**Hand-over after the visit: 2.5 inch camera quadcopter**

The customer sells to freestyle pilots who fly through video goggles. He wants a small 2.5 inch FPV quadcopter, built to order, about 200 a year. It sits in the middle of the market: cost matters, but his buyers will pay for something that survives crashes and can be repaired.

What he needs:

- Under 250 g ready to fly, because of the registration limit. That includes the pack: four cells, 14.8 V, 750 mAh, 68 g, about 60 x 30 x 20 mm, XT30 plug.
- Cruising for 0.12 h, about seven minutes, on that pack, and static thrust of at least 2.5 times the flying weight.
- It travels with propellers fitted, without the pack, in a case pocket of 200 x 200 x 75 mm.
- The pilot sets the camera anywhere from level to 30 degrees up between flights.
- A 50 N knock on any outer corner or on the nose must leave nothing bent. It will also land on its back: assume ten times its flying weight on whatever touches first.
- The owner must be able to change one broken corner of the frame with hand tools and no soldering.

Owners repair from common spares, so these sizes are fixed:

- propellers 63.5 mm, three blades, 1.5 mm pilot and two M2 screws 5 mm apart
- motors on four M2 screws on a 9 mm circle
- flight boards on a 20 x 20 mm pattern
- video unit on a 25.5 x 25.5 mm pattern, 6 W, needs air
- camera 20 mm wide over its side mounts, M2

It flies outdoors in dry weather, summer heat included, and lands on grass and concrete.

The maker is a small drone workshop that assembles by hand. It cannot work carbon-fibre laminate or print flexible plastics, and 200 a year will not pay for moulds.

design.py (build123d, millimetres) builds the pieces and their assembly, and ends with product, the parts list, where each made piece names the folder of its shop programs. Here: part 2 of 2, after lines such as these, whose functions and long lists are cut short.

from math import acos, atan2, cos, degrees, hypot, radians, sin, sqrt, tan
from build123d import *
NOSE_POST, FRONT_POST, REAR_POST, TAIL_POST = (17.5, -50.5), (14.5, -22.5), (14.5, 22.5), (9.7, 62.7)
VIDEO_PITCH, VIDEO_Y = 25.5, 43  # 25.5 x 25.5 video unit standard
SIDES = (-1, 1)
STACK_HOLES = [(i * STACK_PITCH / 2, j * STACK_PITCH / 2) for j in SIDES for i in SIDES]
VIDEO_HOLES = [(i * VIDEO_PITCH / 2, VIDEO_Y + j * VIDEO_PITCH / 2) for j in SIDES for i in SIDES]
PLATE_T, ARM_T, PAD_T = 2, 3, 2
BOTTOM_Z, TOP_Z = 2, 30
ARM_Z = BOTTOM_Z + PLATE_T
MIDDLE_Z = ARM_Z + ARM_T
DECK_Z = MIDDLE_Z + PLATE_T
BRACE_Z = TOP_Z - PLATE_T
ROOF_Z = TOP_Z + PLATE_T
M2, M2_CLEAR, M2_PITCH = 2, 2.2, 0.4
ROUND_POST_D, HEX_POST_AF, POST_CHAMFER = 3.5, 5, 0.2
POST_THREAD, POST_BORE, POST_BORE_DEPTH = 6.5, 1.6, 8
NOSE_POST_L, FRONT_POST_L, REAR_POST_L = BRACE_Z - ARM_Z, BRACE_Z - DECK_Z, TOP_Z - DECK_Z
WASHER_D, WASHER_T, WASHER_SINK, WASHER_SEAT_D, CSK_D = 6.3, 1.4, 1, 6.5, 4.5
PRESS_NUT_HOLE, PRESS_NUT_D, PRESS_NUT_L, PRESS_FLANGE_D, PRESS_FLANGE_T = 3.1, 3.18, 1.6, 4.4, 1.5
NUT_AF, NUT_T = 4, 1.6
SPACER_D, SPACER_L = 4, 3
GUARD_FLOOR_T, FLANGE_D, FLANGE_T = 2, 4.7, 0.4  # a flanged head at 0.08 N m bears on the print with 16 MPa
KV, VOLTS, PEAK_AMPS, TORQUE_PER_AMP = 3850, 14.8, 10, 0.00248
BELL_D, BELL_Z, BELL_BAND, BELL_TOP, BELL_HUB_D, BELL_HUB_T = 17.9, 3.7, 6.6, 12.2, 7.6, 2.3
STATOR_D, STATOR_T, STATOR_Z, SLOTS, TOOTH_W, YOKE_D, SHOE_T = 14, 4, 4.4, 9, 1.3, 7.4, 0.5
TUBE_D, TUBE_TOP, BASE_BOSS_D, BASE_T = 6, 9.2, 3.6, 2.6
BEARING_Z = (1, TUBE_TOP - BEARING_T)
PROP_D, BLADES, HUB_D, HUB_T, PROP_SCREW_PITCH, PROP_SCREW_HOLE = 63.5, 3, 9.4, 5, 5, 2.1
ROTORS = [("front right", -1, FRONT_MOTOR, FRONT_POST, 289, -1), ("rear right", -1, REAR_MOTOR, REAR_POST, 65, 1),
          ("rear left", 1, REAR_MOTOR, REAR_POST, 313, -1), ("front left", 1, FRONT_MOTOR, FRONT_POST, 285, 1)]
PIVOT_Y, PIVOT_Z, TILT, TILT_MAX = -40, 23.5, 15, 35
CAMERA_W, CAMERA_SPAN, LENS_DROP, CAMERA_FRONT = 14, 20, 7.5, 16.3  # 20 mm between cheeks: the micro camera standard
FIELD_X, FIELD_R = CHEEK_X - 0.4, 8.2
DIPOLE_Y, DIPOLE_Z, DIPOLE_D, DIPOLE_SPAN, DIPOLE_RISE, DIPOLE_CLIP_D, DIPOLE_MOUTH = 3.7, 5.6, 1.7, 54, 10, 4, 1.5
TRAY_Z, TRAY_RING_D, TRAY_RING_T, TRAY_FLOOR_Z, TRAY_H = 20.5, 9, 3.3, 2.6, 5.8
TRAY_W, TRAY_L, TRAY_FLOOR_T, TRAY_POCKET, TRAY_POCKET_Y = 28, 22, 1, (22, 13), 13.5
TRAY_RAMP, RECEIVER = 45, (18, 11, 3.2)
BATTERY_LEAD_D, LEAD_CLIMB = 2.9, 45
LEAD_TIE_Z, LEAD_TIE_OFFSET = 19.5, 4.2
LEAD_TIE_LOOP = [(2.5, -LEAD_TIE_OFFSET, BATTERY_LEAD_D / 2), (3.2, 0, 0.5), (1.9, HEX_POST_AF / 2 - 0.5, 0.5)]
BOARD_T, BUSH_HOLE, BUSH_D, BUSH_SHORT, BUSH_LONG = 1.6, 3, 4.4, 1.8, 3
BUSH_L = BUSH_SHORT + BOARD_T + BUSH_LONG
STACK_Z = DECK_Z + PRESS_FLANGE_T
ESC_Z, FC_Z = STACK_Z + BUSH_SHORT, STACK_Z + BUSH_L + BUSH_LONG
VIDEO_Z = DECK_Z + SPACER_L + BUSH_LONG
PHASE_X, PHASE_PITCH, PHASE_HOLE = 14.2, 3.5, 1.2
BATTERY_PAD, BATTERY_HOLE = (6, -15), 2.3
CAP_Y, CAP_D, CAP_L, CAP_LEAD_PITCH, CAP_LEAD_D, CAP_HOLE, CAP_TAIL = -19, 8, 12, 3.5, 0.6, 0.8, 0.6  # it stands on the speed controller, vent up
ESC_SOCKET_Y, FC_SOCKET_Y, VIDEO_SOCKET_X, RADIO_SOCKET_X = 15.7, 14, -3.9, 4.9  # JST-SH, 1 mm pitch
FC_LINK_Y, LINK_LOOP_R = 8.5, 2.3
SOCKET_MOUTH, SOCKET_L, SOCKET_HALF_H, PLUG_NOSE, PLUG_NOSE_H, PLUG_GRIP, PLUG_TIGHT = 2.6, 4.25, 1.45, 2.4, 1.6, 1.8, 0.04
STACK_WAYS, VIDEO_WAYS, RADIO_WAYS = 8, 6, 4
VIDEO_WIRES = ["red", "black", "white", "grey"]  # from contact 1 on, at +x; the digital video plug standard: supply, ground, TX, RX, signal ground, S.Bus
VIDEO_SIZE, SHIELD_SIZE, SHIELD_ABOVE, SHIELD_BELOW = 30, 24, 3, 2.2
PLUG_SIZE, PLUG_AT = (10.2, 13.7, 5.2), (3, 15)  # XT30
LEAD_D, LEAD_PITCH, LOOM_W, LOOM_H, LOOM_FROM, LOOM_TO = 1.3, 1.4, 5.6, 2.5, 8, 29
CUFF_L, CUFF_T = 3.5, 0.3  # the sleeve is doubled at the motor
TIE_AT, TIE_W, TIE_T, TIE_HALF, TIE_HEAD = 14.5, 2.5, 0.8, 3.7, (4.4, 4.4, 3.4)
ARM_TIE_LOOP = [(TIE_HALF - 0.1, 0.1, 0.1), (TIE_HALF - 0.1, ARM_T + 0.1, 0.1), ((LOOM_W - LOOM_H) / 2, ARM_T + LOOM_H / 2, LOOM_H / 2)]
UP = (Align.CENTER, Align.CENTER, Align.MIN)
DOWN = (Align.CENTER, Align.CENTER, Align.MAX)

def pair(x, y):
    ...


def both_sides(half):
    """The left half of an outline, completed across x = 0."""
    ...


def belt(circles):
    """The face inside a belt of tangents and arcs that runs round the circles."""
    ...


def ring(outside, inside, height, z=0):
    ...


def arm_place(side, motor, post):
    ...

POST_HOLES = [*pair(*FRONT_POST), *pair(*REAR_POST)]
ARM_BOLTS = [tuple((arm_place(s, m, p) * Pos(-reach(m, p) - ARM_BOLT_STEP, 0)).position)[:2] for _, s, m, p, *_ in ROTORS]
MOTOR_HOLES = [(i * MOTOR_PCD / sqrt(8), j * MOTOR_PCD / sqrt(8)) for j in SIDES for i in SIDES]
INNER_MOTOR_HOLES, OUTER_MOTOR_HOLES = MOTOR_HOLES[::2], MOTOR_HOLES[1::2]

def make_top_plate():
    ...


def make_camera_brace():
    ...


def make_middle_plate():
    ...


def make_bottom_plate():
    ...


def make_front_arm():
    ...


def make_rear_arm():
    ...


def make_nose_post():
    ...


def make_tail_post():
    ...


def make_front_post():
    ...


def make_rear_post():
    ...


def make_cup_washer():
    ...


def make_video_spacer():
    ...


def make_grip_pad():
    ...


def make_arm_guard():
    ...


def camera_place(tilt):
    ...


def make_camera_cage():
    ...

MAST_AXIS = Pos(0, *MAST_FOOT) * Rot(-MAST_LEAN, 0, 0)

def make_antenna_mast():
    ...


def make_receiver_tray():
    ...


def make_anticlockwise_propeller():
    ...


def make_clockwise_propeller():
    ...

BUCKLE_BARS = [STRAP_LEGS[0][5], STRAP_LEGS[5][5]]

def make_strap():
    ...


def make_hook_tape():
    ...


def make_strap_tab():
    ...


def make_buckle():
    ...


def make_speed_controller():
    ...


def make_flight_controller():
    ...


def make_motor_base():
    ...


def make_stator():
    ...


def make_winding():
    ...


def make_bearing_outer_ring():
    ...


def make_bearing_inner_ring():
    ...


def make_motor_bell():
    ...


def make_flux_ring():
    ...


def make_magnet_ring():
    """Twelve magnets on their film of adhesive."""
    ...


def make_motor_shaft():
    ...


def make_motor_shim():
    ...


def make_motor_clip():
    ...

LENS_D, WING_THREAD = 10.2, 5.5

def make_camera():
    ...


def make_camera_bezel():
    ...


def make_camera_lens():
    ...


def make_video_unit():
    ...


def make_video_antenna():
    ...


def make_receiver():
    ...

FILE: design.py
def make_dipole():
    straight = TAIL_POST[0] + 2
    whip = (DIPOLE_SPAN / 2 - straight) / cos(radians(DIPOLE_RISE))
    with BuildPart() as dipole:
        Cylinder(DIPOLE_D / 2, 2 * straight, rotation=(0, 90, 0))
        Box(8, 3, 3.6)
        for side in SIDES:
            root = Pos(side * straight, 0, 0) * Rot(0, side * (90 - DIPOLE_RISE), 0)
            with BuildSketch(Plane(root * Plane.XZ.location)) as section:
                Polygon((0, -0.3), (DIPOLE_D / 2 - 0.1, -0.3), (DIPOLE_D / 2 - 0.1, whip - 7), (1.3, whip - 6.4), (1.3, whip), (0, whip), align=None)
                fillet(section.vertices().group_by(Axis.Y)[-1].sort_by(Axis.X)[-1], 1.1)
            revolve(axis=Axis(root))
    return dipole.part


def make_capacitor():
    with BuildPart() as capacitor:
        Cylinder(CAP_D / 2, CAP_L, align=UP)
        fillet(capacitor.edges().filter_by(GeomType.CIRCLE), 0.6)
        add(ring(2 * CAP_D, CAP_D - 0.6, 0.8, 1.4), mode=Mode.SUBTRACT)
        with Locations((0, 0, CAP_L)):
            with PolarLocations(0, 2, 0, 180):
                Box(CAP_D - 3, 0.4, 0.2, align=DOWN, mode=Mode.SUBTRACT)  # the vent's score
        with Locations(*pair(CAP_LEAD_PITCH / 2, 0)):
            Cylinder(CAP_LEAD_D / 2, BOARD_T + CAP_TAIL, align=DOWN)
    return capacitor.part


def make_battery_plug():
    width, length, height = PLUG_SIZE
    with BuildPart() as plug:
        with BuildSketch(Plane.XZ.offset(length / 2)) as shroud:
            Rectangle(width, height, align=(Align.CENTER, Align.MIN))
            fillet(shroud.vertices().group_by(Axis.X)[0], 2)
        extrude(amount=-length)
        with BuildSketch(Plane.XZ.offset(-length / 2)):
            with Locations((0, height / 2)):
                RectangleRounded(width - 1.4, height - 1.4, 1.5)
                with GridLocations(5, 0, 2, 1):
                    Circle(1, mode=Mode.SUBTRACT)
        extrude(amount=6, mode=Mode.SUBTRACT)
    return plug.part


def signal_plug(ways):
    """A JST-SH plug, pushed home toward -y in a socket whose mouth is at y = 0."""
    with BuildPart() as plug:
        Box(ways + 2, PLUG_GRIP, PLUG_NOSE_H + 0.8, align=(Align.CENTER, Align.MIN, Align.CENTER))
        Box(ways + 1 + PLUG_TIGHT, PLUG_NOSE, PLUG_NOSE_H, align=(Align.CENTER, Align.MAX, Align.CENTER))
        chamfer(plug.edges().group_by(Axis.Y)[0], 0.3)
    return plug.part


def signal_socket(ways):
    with BuildPart() as socket:
        Box(ways + 2, SOCKET_L, 2 * SOCKET_HALF_H, align=(Align.CENTER, Align.MAX, Align.CENTER))
        Box(ways + 1, 2 * PLUG_NOSE, PLUG_NOSE_H, mode=Mode.SUBTRACT)
    return socket.part


def make_bush():
    with BuildPart() as bush:
        Cylinder(BUSH_D / 2, BUSH_L, align=UP)
        chamfer(bush.edges().filter_by(GeomType.CIRCLE), 0.4)
        add(ring(2 * BUSH_D, BUSH_HOLE, BOARD_T, BUSH_SHORT), mode=Mode.SUBTRACT)
        Hole(M2 / 2 + 0.05)
    return bush.part


def make_lead_sleeve():
    with BuildPart() as sleeve:
        with BuildSketch(Plane.YZ.offset(-LOOM_TO)):
            with Locations((0, LOOM_H / 2)):
                SlotOverall(LOOM_W, LOOM_H)
                SlotOverall(LOOM_W - 1, LOOM_H - 1, mode=Mode.SUBTRACT)
        extrude(amount=LOOM_TO - LOOM_FROM)
        with BuildSketch(Plane.YZ.offset(-LOOM_FROM)):
            with Locations((0, LOOM_H / 2 + CUFF_T / 2)):
                SlotOverall(LOOM_W + 2 * CUFF_T, LOOM_H + CUFF_T)
            with Locations((0, LOOM_H / 2)):
                SlotOverall(LOOM_W - 1, LOOM_H - 1, mode=Mode.SUBTRACT)
        extrude(amount=-CUFF_L)
    return sleeve.part


def cable_tie(loop, head_at, head_angle):
    with BuildPart() as tie:
        with BuildSketch(Plane.YZ):
            add(belt(both_sides([(x, y, r + TIE_T) for x, y, r in loop])))
            add(belt(both_sides(loop)), mode=Mode.SUBTRACT)
        extrude(amount=TIE_W / 2, both=True)
        with BuildSketch(Plane.YZ):
            with Locations(Location(head_at, head_angle)):
                RectangleRounded(TIE_HEAD[1], TIE_HEAD[2], 0.6, align=(Align.CENTER, Align.MIN))
        extrude(amount=TIE_HEAD[0] / 2, both=True)
    return tie.part


def make_rear_tie():
    return cable_tie(ARM_TIE_LOOP, (0, ARM_T + LOOM_H + TIE_T / 2), 0)


def make_front_tie():
    return cable_tie(ARM_TIE_LOOP, (TIE_HALF + TIE_T / 2, ARM_T - 0.2), -90)


def make_battery_tie():
    return cable_tie(LEAD_TIE_LOOP, (0, HEX_POST_AF / 2 + TIE_T / 2), 0)


def make_press_nut():
    with BuildPart() as nut:
        Cylinder(PRESS_FLANGE_D / 2, PRESS_FLANGE_T, align=UP)
        Cylinder(PRESS_NUT_D / 2, PRESS_NUT_L, align=DOWN)
        Hole(M2 / 2)
    return nut.part


def make_nut():
    with BuildPart() as nut:
        with BuildSketch():
            RegularPolygon(NUT_AF / 2, 6, major_radius=False)
            Circle(M2 / 2, mode=Mode.SUBTRACT)
        extrude(amount=NUT_T)
    return nut.part


def screw(head, length):
    """An M2 socket screw with a cap, button, flanged button or countersunk head."""
    top, key = {"cap": (2, 1.5), "button": (1.3, 1.3), "flanged": (1.3, 1.3), "countersunk": (0, 1.3)}[head]
    with BuildPart() as part:
        Cylinder(M2 / 2, length, align=DOWN)
        chamfer(part.edges().group_by(Axis.Z)[0], 0.2)
        if head == "countersunk":
            Cone(M2 / 2, CSK_D / 2, (CSK_D - M2) / 2, align=DOWN)
        else:
            Cylinder(1.9 if head == "cap" else 1.75, top, align=UP)
            fillet(part.edges().group_by(Axis.Z)[-1], 0.5 if head == "cap" else 0.9)
        if head == "flanged":
            Cylinder(FLANGE_D / 2, FLANGE_T, align=UP)
        with BuildSketch(Plane.XY.offset(top)):
            RegularPolygon(key / 2, 6, major_radius=False)
        extrude(amount=-0.9, mode=Mode.SUBTRACT)
    return part.part


if __name__ == "__main__":
    over = Rot(180, 0, 0)
    upright, turned = Pos(0, 0, ARM_Z), Pos(0, 0, MIDDLE_Z) * over
    arms = [arm_place(side, motor, post_at) for _, side, motor, post_at, *_ in ROTORS]
    stators = [place * Pos(0, 0, MIDDLE_Z) for place in arms]
    rotors = [Location((side * motor[0], motor[1], MIDDLE_Z), angle) for _, side, motor, _, angle, _ in ROTORS]
    hubs = [place * Pos(0, 0, BELL_TOP) for place in rotors]
    ties = [place * Pos(-TIE_AT, 0, ARM_Z) for place in arms]
    lead_tie = Pos(*FRONT_POST, LEAD_TIE_Z) * Rot(-90, 0, (90 - LEAD_CLIMB) / 2 - 90)  # it lies halfway between square to the post and to the leads
    cheeks = [Pos(side * (FIELD_X - WASHER_SINK), PIVOT_Y, PIVOT_Z) * Rot(0, side * 90, 0) for side in SIDES]
    front_seats, rear_seats = ([Pos(x, y, ROOF_Z - WASHER_SINK) for x, y in pair(*place)] for place in (FRONT_POST, REAR_POST))
    tail = Pos(0, TAIL_POST[1], DECK_Z)
    bar = BUCKLE_BARS[1] - BUCKLE_BARS[0]
    ESC_MOUTH, FC_MOUTH, VIDEO_FRONT, VIDEO_TOP = ESC_SOCKET_Y + SOCKET_MOUTH, FC_SOCKET_Y + SOCKET_MOUTH, VIDEO_Y - VIDEO_SIZE / 2, VIDEO_Z + BOARD_T
    ESC_PLUG_Z, FC_PLUG_Z, VIDEO_PLUG_Z = (z + BOARD_T + SOCKET_HALF_H for z in (ESC_Z, FC_Z, VIDEO_Z))
    LINK_MOUTH, FC_LOWER_PLUG_Z = FC_LINK_Y + SOCKET_MOUTH, FC_Z - SOCKET_HALF_H
    stack_mouths = [Pos(0, ESC_MOUTH, ESC_PLUG_Z), Pos(0, LINK_MOUTH, FC_LOWER_PLUG_Z)]
    video_mouth, radio_mouth = Pos(VIDEO_SOCKET_X, FC_MOUTH, FC_PLUG_Z), Pos(RADIO_SOCKET_X, FC_MOUTH, FC_PLUG_Z)

    front_arm, rear_arm, brace, guard = make_front_arm(), make_rear_arm(), make_camera_brace(), make_arm_guard()
    nose_post, front_post, rear_post, tail_post = make_nose_post(), make_front_post(), make_rear_post(), make_tail_post()
    base, stator, winding, bell, flux, magnets = make_motor_base(), make_stator(), make_winding(), make_motor_bell(), make_flux_ring(), make_magnet_ring()
    outer, inner, shaft, shim, clip = make_bearing_outer_ring(), make_bearing_inner_ring(), make_motor_shaft(), make_motor_shim(), make_motor_clip()
    clockwise, anticlockwise = make_clockwise_propeller(), make_anticlockwise_propeller()
    washer, spacer, bush, nut, press_nut = make_cup_washer(), make_video_spacer(), make_bush(), make_nut(), make_press_nut()
    sleeve, front_tie, rear_tie = make_lead_sleeve(), make_front_tie(), make_rear_tie()
    stack_plug, video_plug, radio_plug = signal_plug(STACK_WAYS), signal_plug(VIDEO_WAYS), signal_plug(RADIO_WAYS)
    stack_socket, video_socket, radio_socket = signal_socket(STACK_WAYS), signal_socket(VIDEO_WAYS), signal_socket(RADIO_WAYS)
    button = {length: screw("button", length) for length in (5, 6, 8, 12, 18)}
    nose_screw, propeller_screw, tail_screw, guard_screw = screw("cap", 8), screw("cap", 7), screw("cap", 6), screw("flanged", 7)
    sunk = {length: screw("countersunk", length) for length in (8, 10)}

    assembly = Compound(children=[
        Pos(0, 0, MIDDLE_Z) * make_middle_plate(),  # Middle plate-1
        Pos(0, 0, BOTTOM_Z) * make_bottom_plate(),  # Bottom plate-1
        *[place * brace for place in (Pos(0, 0, TOP_Z) * Rot(0, 180, 0), Pos(0, 0, BRACE_Z))],  # Camera brace
        Pos(0, 0, TOP_Z) * make_top_plate(),  # Top plate-1
        *[arms[k] * lie * front_arm for k, lie in ((0, upright), (3, turned))],  # Front arm
        *[arms[k] * lie * rear_arm for k, lie in ((1, turned), (2, upright))],  # Rear arm
        *[Pos(x, y, ARM_Z) * nose_post for x, y in pair(*NOSE_POST)],  # Nose post
        *[Pos(x, y, DECK_Z) * front_post for x, y in pair(*FRONT_POST)],  # Front post
        *[Pos(x, y, DECK_Z) * rear_post for x, y in pair(*REAR_POST)],  # Rear post
        *[Pos(x, y, DECK_Z) * tail_post for x, y in pair(*TAIL_POST)],  # Tail post
        *[Pos(x, y, DECK_Z) * press_nut for x, y in ARM_BOLTS + STACK_HOLES],  # Press nut
        *[Pos(x, y, MIDDLE_Z) * over * press_nut for x, y in VIDEO_HOLES],  # Press nut
        *[Pos(x, y, BOTTOM_Z) * over * button[8] for x, y in ARM_BOLTS],  # Arm screw
        *[Pos(x, y, BOTTOM_Z) * over * button[12] for x, y in POST_HOLES],  # Long screw
        *[Pos(x, y, DECK_Z + SPACER_L + BUSH_L) * button[12] for x, y in VIDEO_HOLES],  # Long screw
        *[place * Pos(x, y, ARM_Z - GUARD_FLOOR_T) * over * guard_screw for place in arms for x, y in OUTER_MOTOR_HOLES],  # Guard screw
        *[place * Pos(x, y, ARM_Z) * over * button[5] for place in arms for x, y in INNER_MOTOR_HOLES],  # Motor screw
        *[Pos(x, y, BOTTOM_Z) * over * button[6] for x, y in pair(*NOSE_POST)],  # Short screw
        *[Pos(x, y, MIDDLE_Z) * over * button[6] for x, y in pair(*TAIL_POST)],  # Short screw
        *[Pos(x, y, ROOF_Z) * nose_screw for x, y in pair(*NOSE_POST)],  # Nose screw
        *[Pos(x, y, ROOF_Z) * tail_screw for x, y in pair(*TAIL_POST)],  # Tail screw
        *[place * washer for place in front_seats + cheeks],  # Cup washer
        *[place * washer for place in rear_seats],  # Black washer
        *[place * Pos(0, 0, WASHER_T) * sunk[8] for place in front_seats],  # Deck screw
        *[place * Pos(0, 0, WASHER_T) * sunk[8] for place in rear_seats],  # Black deck screw
        *[place * Pos(0, 0, WASHER_T) * sunk[10] for place in cheeks],  # Camera screw
        *[place * guard for place in arms],  # Arm guard
        *[place * base for place in stators],  # Motor base
        *[place * stator for place in stators],  # Motor stator
        *[place * winding for place in stators],  # Motor winding
        *[place * Pos(0, 0, z) * outer for place in stators for z in BEARING_Z],  # Bearing outer ring
        *[place * Pos(0, 0, z) * inner for place in rotors for z in BEARING_Z],  # Bearing inner ring
        *[place * bell for place in rotors],  # Motor bell
        *[place * flux for place in rotors],  # Motor flux ring
        *[place * magnets for place in rotors],  # Motor magnets
        *[place * shaft for place in rotors],  # Motor shaft
        *[place * shim for place in rotors],  # Motor shim
        *[place * clip for place in rotors],  # Motor clip
        *[hubs[k] * clockwise for k in (0, 2)],  # Clockwise propeller
        *[hubs[k] * anticlockwise for k in (1, 3)],  # Anticlockwise propeller
        *[place * Pos(0, side * PROP_SCREW_PITCH / 2, HUB_T) * propeller_screw for place in hubs for side in SIDES],  # Propeller screw
        *[place * sleeve for place in stators],  # Lead sleeve
        *[place * front_tie for place in (ties[0], ties[3] * Rot(0, 0, 180))],  # Front tie
        *[place * rear_tie for place in ties[1:3]],  # Rear tie
        *[Pos(x, y, MIDDLE_Z) * over * button[18] for x, y in STACK_HOLES],  # Stack screw
        *[Pos(x, y, STACK_Z + 2 * BUSH_L) * nut for x, y in STACK_HOLES],  # Stack nut
        *[Pos(x, y, STACK_Z) * bush for x, y in STACK_HOLES],  # Bush
        *[Pos(x, y, STACK_Z + 2 * BUSH_L) * over * bush for x, y in STACK_HOLES],  # Bush
        *[Pos(x, y, DECK_Z + SPACER_L + BUSH_L) * over * bush for x, y in VIDEO_HOLES],  # Bush
        Pos(0, 0, ESC_Z) * make_speed_controller(),  # Speed controller-1
        Pos(0, 0, FC_Z) * make_flight_controller(),  # Flight controller-1
        Pos(0, CAP_Y, ESC_Z + BOARD_T) * make_capacitor(),  # Capacitor-1
        *[Pos(x, y, DECK_Z) * spacer for x, y in VIDEO_HOLES],  # Video spacer
        Pos(0, VIDEO_Y, VIDEO_Z) * make_video_unit(),  # Video unit-1
        *[place * stack_socket for place in stack_mouths],  # Stack socket
        video_mouth * video_socket,  # Video socket-1
        radio_mouth * radio_socket,  # Radio socket-1
        *[place * stack_plug for place in stack_mouths],  # Stack plug
        video_mouth * video_plug,  # Video plug-1
        Pos(VIDEO_SOCKET_X, VIDEO_FRONT, VIDEO_PLUG_Z) * over * video_plug,  # Video plug-2
        radio_mouth * radio_plug,  # Radio plug-1
        lead_tie * make_battery_tie(),  # Battery tie-1
        Pos(0, REAR_POST[1], TRAY_Z) * make_receiver_tray(),  # Receiver tray-1
        Pos(0, REAR_POST[1] + TRAY_POCKET_Y, TRAY_Z + TRAY_FLOOR_Z + TRAY_FLOOR_T) * make_receiver(),  # Receiver-1
        tail * make_antenna_mast(),  # Antenna mast-1
        tail * MAST_AXIS * make_video_antenna(),  # Video antenna-1
        tail * Pos(0, DIPOLE_Y, DIPOLE_Z) * make_dipole(),  # Dipole-1
        make_camera_cage(),  # Camera cage-1
        camera_place(TILT) * make_camera(),  # Camera-1
        camera_place(TILT) * make_camera_bezel(),  # Camera bezel-1
        camera_place(TILT) * make_camera_lens(),  # Camera lens-1
        Pos(0, 0, ROOF_Z) * make_grip_pad(),  # Grip pad-1
        make_strap(),  # Strap-1
        make_hook_tape(),  # Hook tape-1
        make_strap_tab(),  # Strap tab-1
        Pos(BUCKLE_BARS[0].X, 0, BUCKLE_BARS[0].Y) * Rot(0, -degrees(atan2(bar.Y, bar.X)), 0) * make_buckle(),  # Buckle-1
        Pos(*PLUG_AT, ROOF_Z + PAD_T) * make_battery_plug(),  # Battery plug-1
    ])

    def copies(name, first, last=None):
        return [f"{name}-{k}" for k in range(first, (last or first) + 1)]

    def put(names, way, travel=30):
        return {"put": names, "from": list(way), "travel": travel}

    def female(x, y, z0, z1):
        return {"male": False, "d": M2, "pitch": M2_PITCH, "from": [x, y, z0], "to": [x, y, z1]}

    def locking_screw(length, head="button"):
        return {"bought": f"{head} head socket screw M2x{length} with a nylon thread lock patch", "material": "alloy steel 42CrMo4", "finish": "blackened steel",
                "threads": [{"male": True, "d": M2, "pitch": M2_PITCH, "from": [0, 0, (M2 - CSK_D) / 2 * (head == "countersunk")], "to": [0, 0, -length]}]}

    def made(folder, material, finish, **more):
        return {"folder": folder, "material": material, "finish": finish, **more}

    def tapped_post(folder, length):
        return made(folder, "aluminium 7075-T6", BLACK, threads=[female(0, 0, 0, POST_THREAD), female(0, 0, length, length - POST_THREAD)])

    def motor_part(material, finish, grams, **more):
        return {"bought": "brushless outrunner motor 1404 3850 KV, 14.8 V, 10 A peak", "material": material, "finish": finish, "grams": grams, **more}

    def camera_part(material, finish, grams, **more):
        return {"bought": "digital FPV camera with filter bezel", "material": material, "finish": finish, "grams": grams, **more}

    def strap_part(material, finish, **more):
        return {"bought": "hook-and-loop cinch strap 20 mm wide, with steel buckle and pull tab", "material": material, "finish": finish, **more}

    def cable(d, finish, *through):
        return {"d": d, "finish": finish, "through": [[p[2] if len(p) > 2 else "frame", list(p[0]), list(p[1])] for p in through]}

    def placed(place, point, way):
        return (place * Pos(*point)).position, (place * Pos(*way)).position - place.position

    def motor_lead(k, j):
        """Lead j of motor k: out of the base, through the sleeve, outside the post and up into its pad."""
        _, side, motor, *_ = ROTORS[k]
        end = 1 if motor[1] > 0 else -1
        across, pad_y = side * end * (1 - j) * LEAD_PITCH, end * (2.5 - j) * PHASE_PITCH
        return cable(LEAD_D, "black rubber",
                     placed(stators[k], (-5.3, across, STATOR_Z - 1.4), (-0.65, 0, -0.75)),
                     placed(stators[k], (-LOOM_FROM - 1, across, LOOM_H / 2), (-1, 0, 0)),
                     placed(stators[k], (-LOOM_TO, across, LOOM_H / 2), (-1, 0, 0)),
                     ((side * (18.9 + j * 1.25), end * (20.5 - j), 9.8 - 0.6 * j), (-0.25 * side, -end, 0)),
                     ((side * (17.6 + j * 0.9), pad_y + end * 5, 8.6 - 0.4 * j), (-0.4 * side, -end, 0)),
                     ((side * PHASE_X, pad_y, ESC_Z), (-0.45 * side, -0.25 * end, 1)))

    def battery_lead(side, finish, leave, before, after):
        """From its pad, under the tie on the post and round the top plate's edge to the plug."""
        climb = radians(LEAD_CLIMB)
        tied = (FRONT_POST[0], FRONT_POST[1] - LEAD_TIE_OFFSET, LEAD_TIE_Z + side * BATTERY_LEAD_D / 2 / cos(climb)), (cos(climb), 0, sin(climb))
        return cable(BATTERY_LEAD_D, finish, ((side * BATTERY_PAD[0], BATTERY_PAD[1], ESC_Z + BOARD_T + 1), leave), *before, tied, *after,
                     ((PLUG_AT[0] + side * 2.5, PLUG_AT[1] - PLUG_SIZE[1] / 2, ROOF_Z + PAD_T + PLUG_SIZE[2] / 2), (-0.1, 1, -0.45)))

    def ribbon_cable(colours, x, *through):
        """Thin wires side by side at the plug's 1 mm pitch; each place is (shift in x, y, z) and a direction."""
        return [cable(0.6, f"{colour} rubber", *[((x + shift + k - (len(colours) - 1) / 2, y, z), way) for (shift, y, z), way in through])
                for k, colour in enumerate(colours)]

    ABOVE, BELOW, AFT, FORE = (0, 0, 1), (0, 0, -1), (0, 1, 0), (0, -1, 0)
    BLACK, YELLOW, SMOKE = "black anodised", "#f4d00c plastic", "#4a3f38 clear"
    SHEET, PRINT = "aluminium 7075-T6", "PETG"
    NAMES = [row[0] for row in ROTORS]
    PROPS = ["Clockwise propeller-1", "Anticlockwise propeller-1", "Clockwise propeller-2", "Anticlockwise propeller-2"]
    ARMS = ["Front arm-1", "Rear arm-1", "Rear arm-2", "Front arm-2"]
    TIES = ["Front tie-1", "Rear tie-1", "Rear tie-2", "Front tie-2"]
    FIXED = [[f"Motor {part}-{k + 1}" for part in ("base", "stator", "winding")] + copies("Bearing outer ring", 2 * k + 1, 2 * k + 2) for k in range(4)]
    TURNING = [[f"Motor {part}-{k + 1}" for part in ("bell", "flux ring", "magnets", "shaft", "shim", "clip")]
               + copies("Bearing inner ring", 2 * k + 1, 2 * k + 2) for k in range(4)]
    SOCKETS = {"Stack socket-1": "Speed controller-1", **dict.fromkeys(("Stack socket-2", "Video socket-1", "Radio socket-1"), "Flight controller-1")}
    CAMERA = ["Camera-1", "Camera bezel-1", "Camera lens-1"]
    RECEIVER_Y, RECEIVER_Z = REAR_POST[1] + TRAY_POCKET_Y, TRAY_Z + TRAY_FLOOR_Z + TRAY_FLOOR_T + RECEIVER[2] / 2

    product = {
        "name": "2.5 inch FPV quadcopter",
        "yearly": 200,
        "pieces": {
            "Top plate": made("top_plate", SHEET, BLACK),
            "Camera brace": made("camera_brace", SHEET, BLACK),
            "Middle plate": made("middle_plate", SHEET, BLACK),
            "Bottom plate": made("bottom_plate", SHEET, BLACK),
            "Front arm": made("front_arm", SHEET, BLACK),
            "Rear arm": made("rear_arm", SHEET, BLACK),
            "Nose post": tapped_post("nose_post", NOSE_POST_L),
            "Front post": tapped_post("front_post", FRONT_POST_L),
            "Rear post": tapped_post("rear_post", REAR_POST_L),
            "Tail post": tapped_post("tail_post", REAR_POST_L),
            "Cup washer": made("cup_washer", "aluminium 6061-T6", "grey anodised"),
            "Black washer": made("cup_washer", "aluminium 6061-T6", BLACK),
            "Video spacer": made("video_spacer", "acetal (POM)", "black plastic"),
            "Arm guard": made("arm_guard", PRINT, YELLOW),
            "Camera cage": made("camera_cage", PRINT, YELLOW),
            "Antenna mast": made("antenna_mast", PRINT, YELLOW),
            "Receiver tray": made("receiver_tray", PRINT, YELLOW),
            "Grip pad": made("grip_pad", "rubber CR", "black rubber"),
            "Speed controller": made("speed_controller", "FR4", "black plastic"),
            "Flight controller": made("flight_controller", "FR4", "black plastic"),
            **{f"{hand.capitalize()} propeller": {"bought": f"three-blade propeller 2.5 x 2 inch, T-mount, {hand}", "material": "PC", "finish": SMOKE, "grams": 1.1}
               for hand in ("clockwise", "anticlockwise")},
            "Strap": strap_part("fabric", "#141519 fabric", flexible=True),
            "Hook tape": strap_part("fabric", "#2a2d36 fabric"),
            "Strap tab": strap_part("leather", "#1b1c22 leather"),
            "Buckle": strap_part("stainless spring steel 301", "stainless steel"),
            "Motor base": motor_part("aluminium 7075-T6", "#3a3426 paint", 0.6, threads=[female(x, y, 0, BASE_T) for x, y in MOTOR_HOLES]),
            "Motor stator": motor_part("electrical steel M270-35A", "dark grey paint", 2.1),
            "Motor winding": motor_part("copper", "copper", 2.1),
            "Motor bell": motor_part("aluminium 7075-T6", "#0a8fa6 paint", 0.9,
                                     threads=[female(0, side * PROP_SCREW_PITCH / 2, BELL_TOP, BELL_TOP - BELL_HUB_T) for side in SIDES]),
            "Motor flux ring": motor_part("mild steel S235", "steel", 1.2),
            "Motor magnets": motor_part("sintered steel", "nickel", 1.2),
            "Motor shaft": motor_part("stainless steel 420", "steel", 0.35),
            "Motor shim": motor_part("brass C260", "brass", 0.006),
            "Motor clip": motor_part("spring steel", "blackened steel", 0.03),
            "Bearing outer ring": motor_part("bearing steel 100Cr6", "steel", 0.2),
            "Bearing inner ring": motor_part("bearing steel 100Cr6", "steel", 0.06),
            "Camera": camera_part("PC", "black plastic", 3.6, threads=[
                {"male": False, "d": M2, "pitch": M2_PITCH, "from": [side * CAMERA_SPAN / 2, 0, 0], "to": [side * (CAMERA_SPAN / 2 - WING_THREAD), 0, 0]}
                for side in SIDES]),
            "Camera bezel": camera_part("PC", "#4a505c plastic", 0.6),
            "Camera lens": camera_part("glass", "#1c2836 plastic", 0.6),
            "Video unit": {"bought": "digital video transmitter 3.7 to 13.2 V 6 W, 25.5 mm holes", "material": "FR4", "finish": "#2b2b2d paint", "grams": 6},
            "Video antenna": {"bought": "5.8 GHz antenna with U.FL lead", "material": "PC", "finish": "#24272e plastic", "grams": 2.5},
            "Receiver": {"bought": "2.4 GHz radio receiver 5 V 0.5 W in heat-shrink", "material": "FR4", "finish": "#3c3d3a plastic", "grams": 1.2},
            "Dipole": {"bought": "2.4 GHz T antenna with U.FL lead", "material": "PVC", "finish": "black plastic", "grams": 2},

            "Capacitor": {"bought": "low-ESR hybrid polymer capacitor 220 uF 35 V, 8 x 12", "material": "aluminium 1050-H14", "finish": "#15171c plastic", "grams": 1.1},
            "Battery plug": {"bought": "XT30 plug on a 16 AWG lead that is cut to length, 30 A, 40 A burst", "material": "PA6", "finish": "#e0a414 plastic", "grams": 4.8},
            **{f"{name} {half}": {"bought": f"JST-SH {half}, {ways} ways", "material": "PA6", "finish": "#b9b4a6 plastic"}
               for name, ways in (("Stack", STACK_WAYS), ("Video", VIDEO_WAYS), ("Radio", RADIO_WAYS)) for half in ("socket", "plug")},
            "Bush": {"bought": "silicone damping grommet M2", "material": "silicone", "finish": "#3a3b3e rubber"},
            "Lead sleeve": {"bought": "heat-shrink sleeve 4 x 20", "material": "LDPE", "finish": "#1d1f24 rubber", "flexible": True},
            **{f"{name} tie": {"bought": "cable tie 2.5 mm", "material": "PA6", "finish": "black plastic", "flexible": True} for name in ("Front", "Rear", "Battery")},
            "Press nut": {"bought": "knurled press nut M2", "material": "stainless steel 304", "finish": "blackened steel",
                          "threads": [female(0, 0, -PRESS_NUT_L, PRESS_FLANGE_T)]},
            "Motor screw": locking_screw(5),
            "Short screw": locking_screw(6),
            "Guard screw": locking_screw(7, "flanged button"),
            "Arm screw": locking_screw(8),
            "Long screw": locking_screw(12),
            "Stack screw": locking_screw(18),
            "Propeller screw": locking_screw(7, "cap"),
            "Camera screw": locking_screw(10, "countersunk"),
            # The nuts and the ISO screws are set with thread locker
            "Stack nut": {"bought": "ISO4032 M2", "finish": "blackened steel"},
            "Nose screw": {"bought": "ISO4762 M2x8", "finish": "steel"},
            "Tail screw": {"bought": "ISO4762 M2x6", "finish": "steel"},
            "Deck screw": {"bought": "ISO10642 M2x8", "finish": "steel"},
            "Black deck screw": {"bought": "ISO10642 M2x8", "finish": "blackened steel"},
        },
        "bodies": {
            "frame": ["Middle plate-1"],
            **{f"{name} rotor": [*TURNING[k], PROPS[k], *copies("Propeller screw", 2 * k + 1, 2 * k + 2)] for k, name in enumerate(NAMES)},
            "camera": [*CAMERA, *copies("Camera screw", 1, 2)],
        },
        "joins": [
            *[[name, "Middle plate-1", "press"] for name in copies("Press nut", 1, 12)],
            *[[f"Bush-{4 * k + j}", board, "snap"] for k, board in enumerate(("Speed controller-1", "Flight controller-1", "Video unit-1")) for j in (1, 2, 3, 4)],
            *[[name, "Receiver tray-1", "snap"] for name in copies("Rear post", 1, 2)],
            *[[TIES[k], held, "tie"] for k in range(4) for held in (ARMS[k], f"Lead sleeve-{k + 1}")],
            ["Battery tie-1", "Front post-2", "tie"],
            *[[socket, board, "solder"] for socket, board in SOCKETS.items()],
            *[[socket.replace("socket", "plug"), socket, "press"] for socket in SOCKETS],
            ["Video plug-2", "Video unit-1", "press"],  # all five plugs hold by their friction locks, and pull out for service
            ["Capacitor-1", "Speed controller-1", "solder"],
            ["Receiver-1", "Receiver tray-1", "glue"],  # double-sided tape
            ["Video antenna-1", "Antenna mast-1", "snap"],
            ["Dipole-1", "Antenna mast-1", "snap"],
            ["Grip pad-1", "Top plate-1", "glue"],
            ["Strap-1", "Top plate-1", "tie"],  # it is wound round the plate's waist and hooked shut
            ["Battery plug-1", "Grip pad-1", "rests"],  # it hangs on its lead
        ],
        "joints": [
            *[{"name": name, "type": "hinge", "on": "frame", "moves": f"{name} rotor", "at": [side * motor[0], motor[1], MIDDLE_Z + BELL_Z], "axis": [0, 0, sense]}
              for name, side, motor, _, _, sense in ROTORS],
            {"name": "camera tilt", "type": "hinge", "on": "frame", "moves": "camera", "at": [0, PIVOT_Y, PIVOT_Z], "axis": [-1, 0, 0],
             "range": [-TILT, TILT_MAX - TILT], "holds_by": ["Camera-1", "Camera cage-1"]},
        ],
        "stops": [
            {"joint": "camera tilt", "at": -TILT, "between": ["Camera bezel-1", "Camera cage-1"]},
            {"joint": "camera tilt", "at": TILT_MAX - TILT, "between": ["Camera-1", "Camera cage-1"]},
        ],
        # Direct drive; half the peak current is borne steadily
        "drives": [{"joint": name, "by": [f"Motor stator-{k + 1}", f"Motor magnets-{k + 1}"],
                    "rated": TORQUE_PER_AMP * PEAK_AMPS / 2, "peak": TORQUE_PER_AMP * PEAK_AMPS, "speed": round(KV * VOLTS * 6), "brake": False}
                   for k, name in enumerate(NAMES)],
        "tools": [{"on": "Grip pad-1", "at": [0, 0, ROOF_Z + PAD_T + 10], "payload_kg": 0.068}],  # the 750 mAh battery
        "balances": True,
        # Rails: VBAT 14.8 V, 40 A peak, from the four-cell battery through the XT30 plug and the red and black lead to the speed controller and capacitor;
        #   9 V 1 A (0.7 A drawn) and 5 V 0.5 A (0.2 A drawn) from the flight controller's two converters: 0.55 A drawn through the 1 A contact that feeds them;
        #   9 V for the gates from a regulator on the speed controller; 3.3 V from a regulator on each board.
        #   Such aircraft have no fuse or switch: the firmware watches the shunt and the pack's voltage, and the plug isolates. The battery is not fitted.
        # Motors: each on three half bridges of the speed controller (gate driver and 3 mOhm N switches, 10 A), by three black leads; back voltage gives the rotor's place, so no encoder or brake.
        # Flight controller: eight wires from the speed controller (VBAT, two grounds, current, four throttle signals); gyro and barometer on the board.
        # Video unit: 9 V, ground and a serial pair on contacts 1 to 4 of both plugs; coaxial cables to the camera and the mast's antenna.
        # Receiver: 5 V, ground and a serial pair; coaxial cable to the dipole. Its arming channel and its loss of link stop the drives.
        "cables": [
            *[motor_lead(k, j) for k in range(4) for j in range(3)],
            battery_lead(1, "#e23a26 rubber", (-0.15, -1, 0.1), [((8.2, -23.2, 16.8), (0.8, -1, 0.5))],
                         [((20.8, -24.3, 31.1), (0.2, 0.55, 1)), ((10.1, -9.9, 43.7), (-0.85, 1, 0.15))]),
            battery_lead(-1, "black rubber", (-0.2, -1, 0.2), [((-4.1, -23.5, 15.4), (0.75, -1, -0.1)), ((5, -27.8, 14), (1, 0.05, -0.1))],
                         [((21.1, -21.3, 28.1), (0, 0.8, 1)), ((8.4, -9, 40.8), (-1, 1, 0))]),
            *ribbon_cable(["red", "black", "yellow", "black", "white", "white", "white", "white"], 0,
                          *[placed(Pos(0, ESC_MOUTH + PLUG_GRIP, ESC_PLUG_Z + LINK_LOOP_R) * Rot(angle, 0, 0), (0, 0, -LINK_LOOP_R), AFT) for angle in range(0, 200, 65)],
                          ((0, LINK_MOUTH + PLUG_GRIP, FC_LOWER_PLUG_Z), FORE)),
            *ribbon_cable(VIDEO_WIRES[::-1], VIDEO_SOCKET_X + (VIDEO_WAYS - len(VIDEO_WIRES)) / 2,
                          ((0, FC_MOUTH + PLUG_GRIP, FC_PLUG_Z), AFT), ((0, 23, 20.8), (0, 1, -1.2)), ((0, VIDEO_FRONT - PLUG_GRIP, VIDEO_PLUG_Z), AFT)),
            *ribbon_cable(["red", "black", "yellow", "green"], RADIO_SOCKET_X,
                          ((0, FC_MOUTH + PLUG_GRIP, FC_PLUG_Z), AFT), ((-RADIO_SOCKET_X, 25.5, RECEIVER_Z), (-0.2, 1, 0)),
                          ((-RADIO_SOCKET_X, RECEIVER_Y - RECEIVER[1] / 2, RECEIVER_Z), AFT)),
            cable(1.6, "black rubber", (*placed(camera_place(TILT), (0, 1.5, -3), (0, 1, 0.2)), "camera"), ((-2.6, -29, 22.4), (-0.55, 1, 0.4)), ((-5.8, -18, 25.6), (0, 1, 0.15)),
                  ((0, -3, 26.3), (0.6, 1, 0)), ((8, 12, 26.3), (0.3, 1, -0.3)), ((8.7, 20.7, 21.7), (-0.3, 1, -0.65)),
                  ((RADIO_SOCKET_X, VIDEO_FRONT, VIDEO_TOP + 1), (-0.45, 1, -0.3))),
            cable(1.1, "black rubber", placed(tail * MAST_AXIS, (0, 0, 0), BELOW), placed(tail * MAST_AXIS, (0, 0, -9), BELOW),
                  ((0, 64, 18.2), FORE), ((0, VIDEO_Y + VIDEO_SIZE / 2, VIDEO_TOP + 1.4), FORE)),
            cable(1.1, "black rubber", ((0, RECEIVER_Y + RECEIVER[1] / 2, RECEIVER_Z), AFT), ((1, 49, 25), (0.2, 1, -0.2)), ((3.2, 58.5, 20.5), (0, 1, -0.9)),
                  ((2.5, TAIL_POST[1] + DIPOLE_Y - 1.5, DECK_Z + DIPOLE_Z), (0, 1, -0.5))),
        ],
        "order": [
            {"put": ["Middle plate-1"]},
            put(copies("Press nut", 1, 8), ABOVE), put(copies("Press nut", 9, 12), BELOW), put(copies("Stack screw", 1, 4), BELOW),
            *[put([name], BELOW) for name in ARMS], put(["Bottom plate-1"], BELOW), put(copies("Arm screw", 1, 4), BELOW),
            put(copies("Long screw", 1, 4), BELOW), put([*copies("Front post", 1, 2), *copies("Rear post", 1, 2)], ABOVE),
            put(copies("Short screw", 1, 4), BELOW), put([*copies("Nose post", 1, 2), *copies("Tail post", 1, 2)], ABOVE),
            *[step for k in range(4) for step in (
                put([f"Arm guard-{k + 1}"], placed(arms[k], (0, 0, 0), (1, 0, 0))[1]),
                put(FIXED[k] + TURNING[k], ABOVE),
                put([*copies("Guard screw", 2 * k + 1, 2 * k + 2), *copies("Motor screw", 2 * k + 1, 2 * k + 2)], BELOW))],
            put(copies("Lead sleeve", 1, 4), ABOVE), {"put": TIES, "in_place": "tied"},  # the sleeves are shrunk onto the motor leads and come with them
            {"group": "speed controller", "steps": [{"put": ["Speed controller-1"]}, put(["Stack socket-1", "Capacitor-1"], ABOVE), put(copies("Bush", 1, 4), ABOVE)]},
            put(["@speed controller"], ABOVE),
            {"group": "flight controller", "steps": [{"put": ["Flight controller-1"]}, put(["Video socket-1", "Radio socket-1"], ABOVE),
                                                     put(["Stack socket-2", *copies("Bush", 5, 8)], BELOW), put(["Stack plug-2"], AFT, 5)]},
            put(["@flight controller"], ABOVE),
            put(copies("Stack nut", 1, 4), ABOVE), put(["Stack plug-1", "Video plug-1", "Radio plug-1"], AFT, 5),
            put(copies("Video spacer", 1, 4), ABOVE),
            {"group": "video", "steps": [{"put": ["Video unit-1"]}, put(copies("Bush", 9, 12), BELOW)]}, put(["@video"], ABOVE),
            put(copies("Long screw", 5, 8), ABOVE), put(["Video plug-2"], FORE, 4),
            put(["Receiver tray-1"], ABOVE), put(["Receiver-1"], ABOVE),
            put(["Antenna mast-1"], ABOVE), put(["Video antenna-1"], placed(MAST_AXIS, (0, 0, 0), ABOVE)[1], 45), put(["Dipole-1"], AFT),
            put(["Camera cage-1"], ABOVE), put(CAMERA, ABOVE),
            *[put([f"{name}-{k + first}"], (side, 0, 0), 15) for k, side in enumerate(SIDES) for name, first in (("Cup washer", 3), ("Camera screw", 1))],
            put(copies("Camera brace", 1, 2), ABOVE), put(["Top plate-1"], ABOVE),
            put([*copies("Cup washer", 1, 2), *copies("Black washer", 1, 2)], ABOVE),
            put([name for kind in ("Deck screw", "Black deck screw", "Nose screw", "Tail screw") for name in copies(kind, 1, 2)], ABOVE),
            put(["Grip pad-1"], ABOVE), put(["Battery plug-1"], ABOVE),  # its leads are soldered with the capacitor
            {"put": ["Battery tie-1"], "in_place": "tied"},
            # The strap comes with its buckle; its free end goes under the top plate, through the buckle and back
            put(["Buckle-1"], (-1, 0, 0)), {"put": ["Strap-1", "Hook tape-1", "Strap tab-1"], "in_place": "threaded"},
            put(PROPS, ABOVE), put(copies("Propeller screw", 1, 8), ABOVE),
        ],
        "show": [
            {"move": {"camera tilt": -TILT}, "seconds": 0.6},
            {"move": {"camera tilt": TILT_MAX - TILT}, "seconds": 1},
            {"move": {name: 360 for name in NAMES}, "seconds": 1.2},
            {"move": {name: 3240 for name in NAMES}, "seconds": 3.2, "steady": True},
        ],
        "spec": {"grams": 174, "volts": VOLTS, "run_hours": 0.12,
                 "mates": [["Motor base-1", "PCD 9"], ["Speed controller-1", "holes 20"], ["Video unit-1", "holes 25.5"]]},
    }
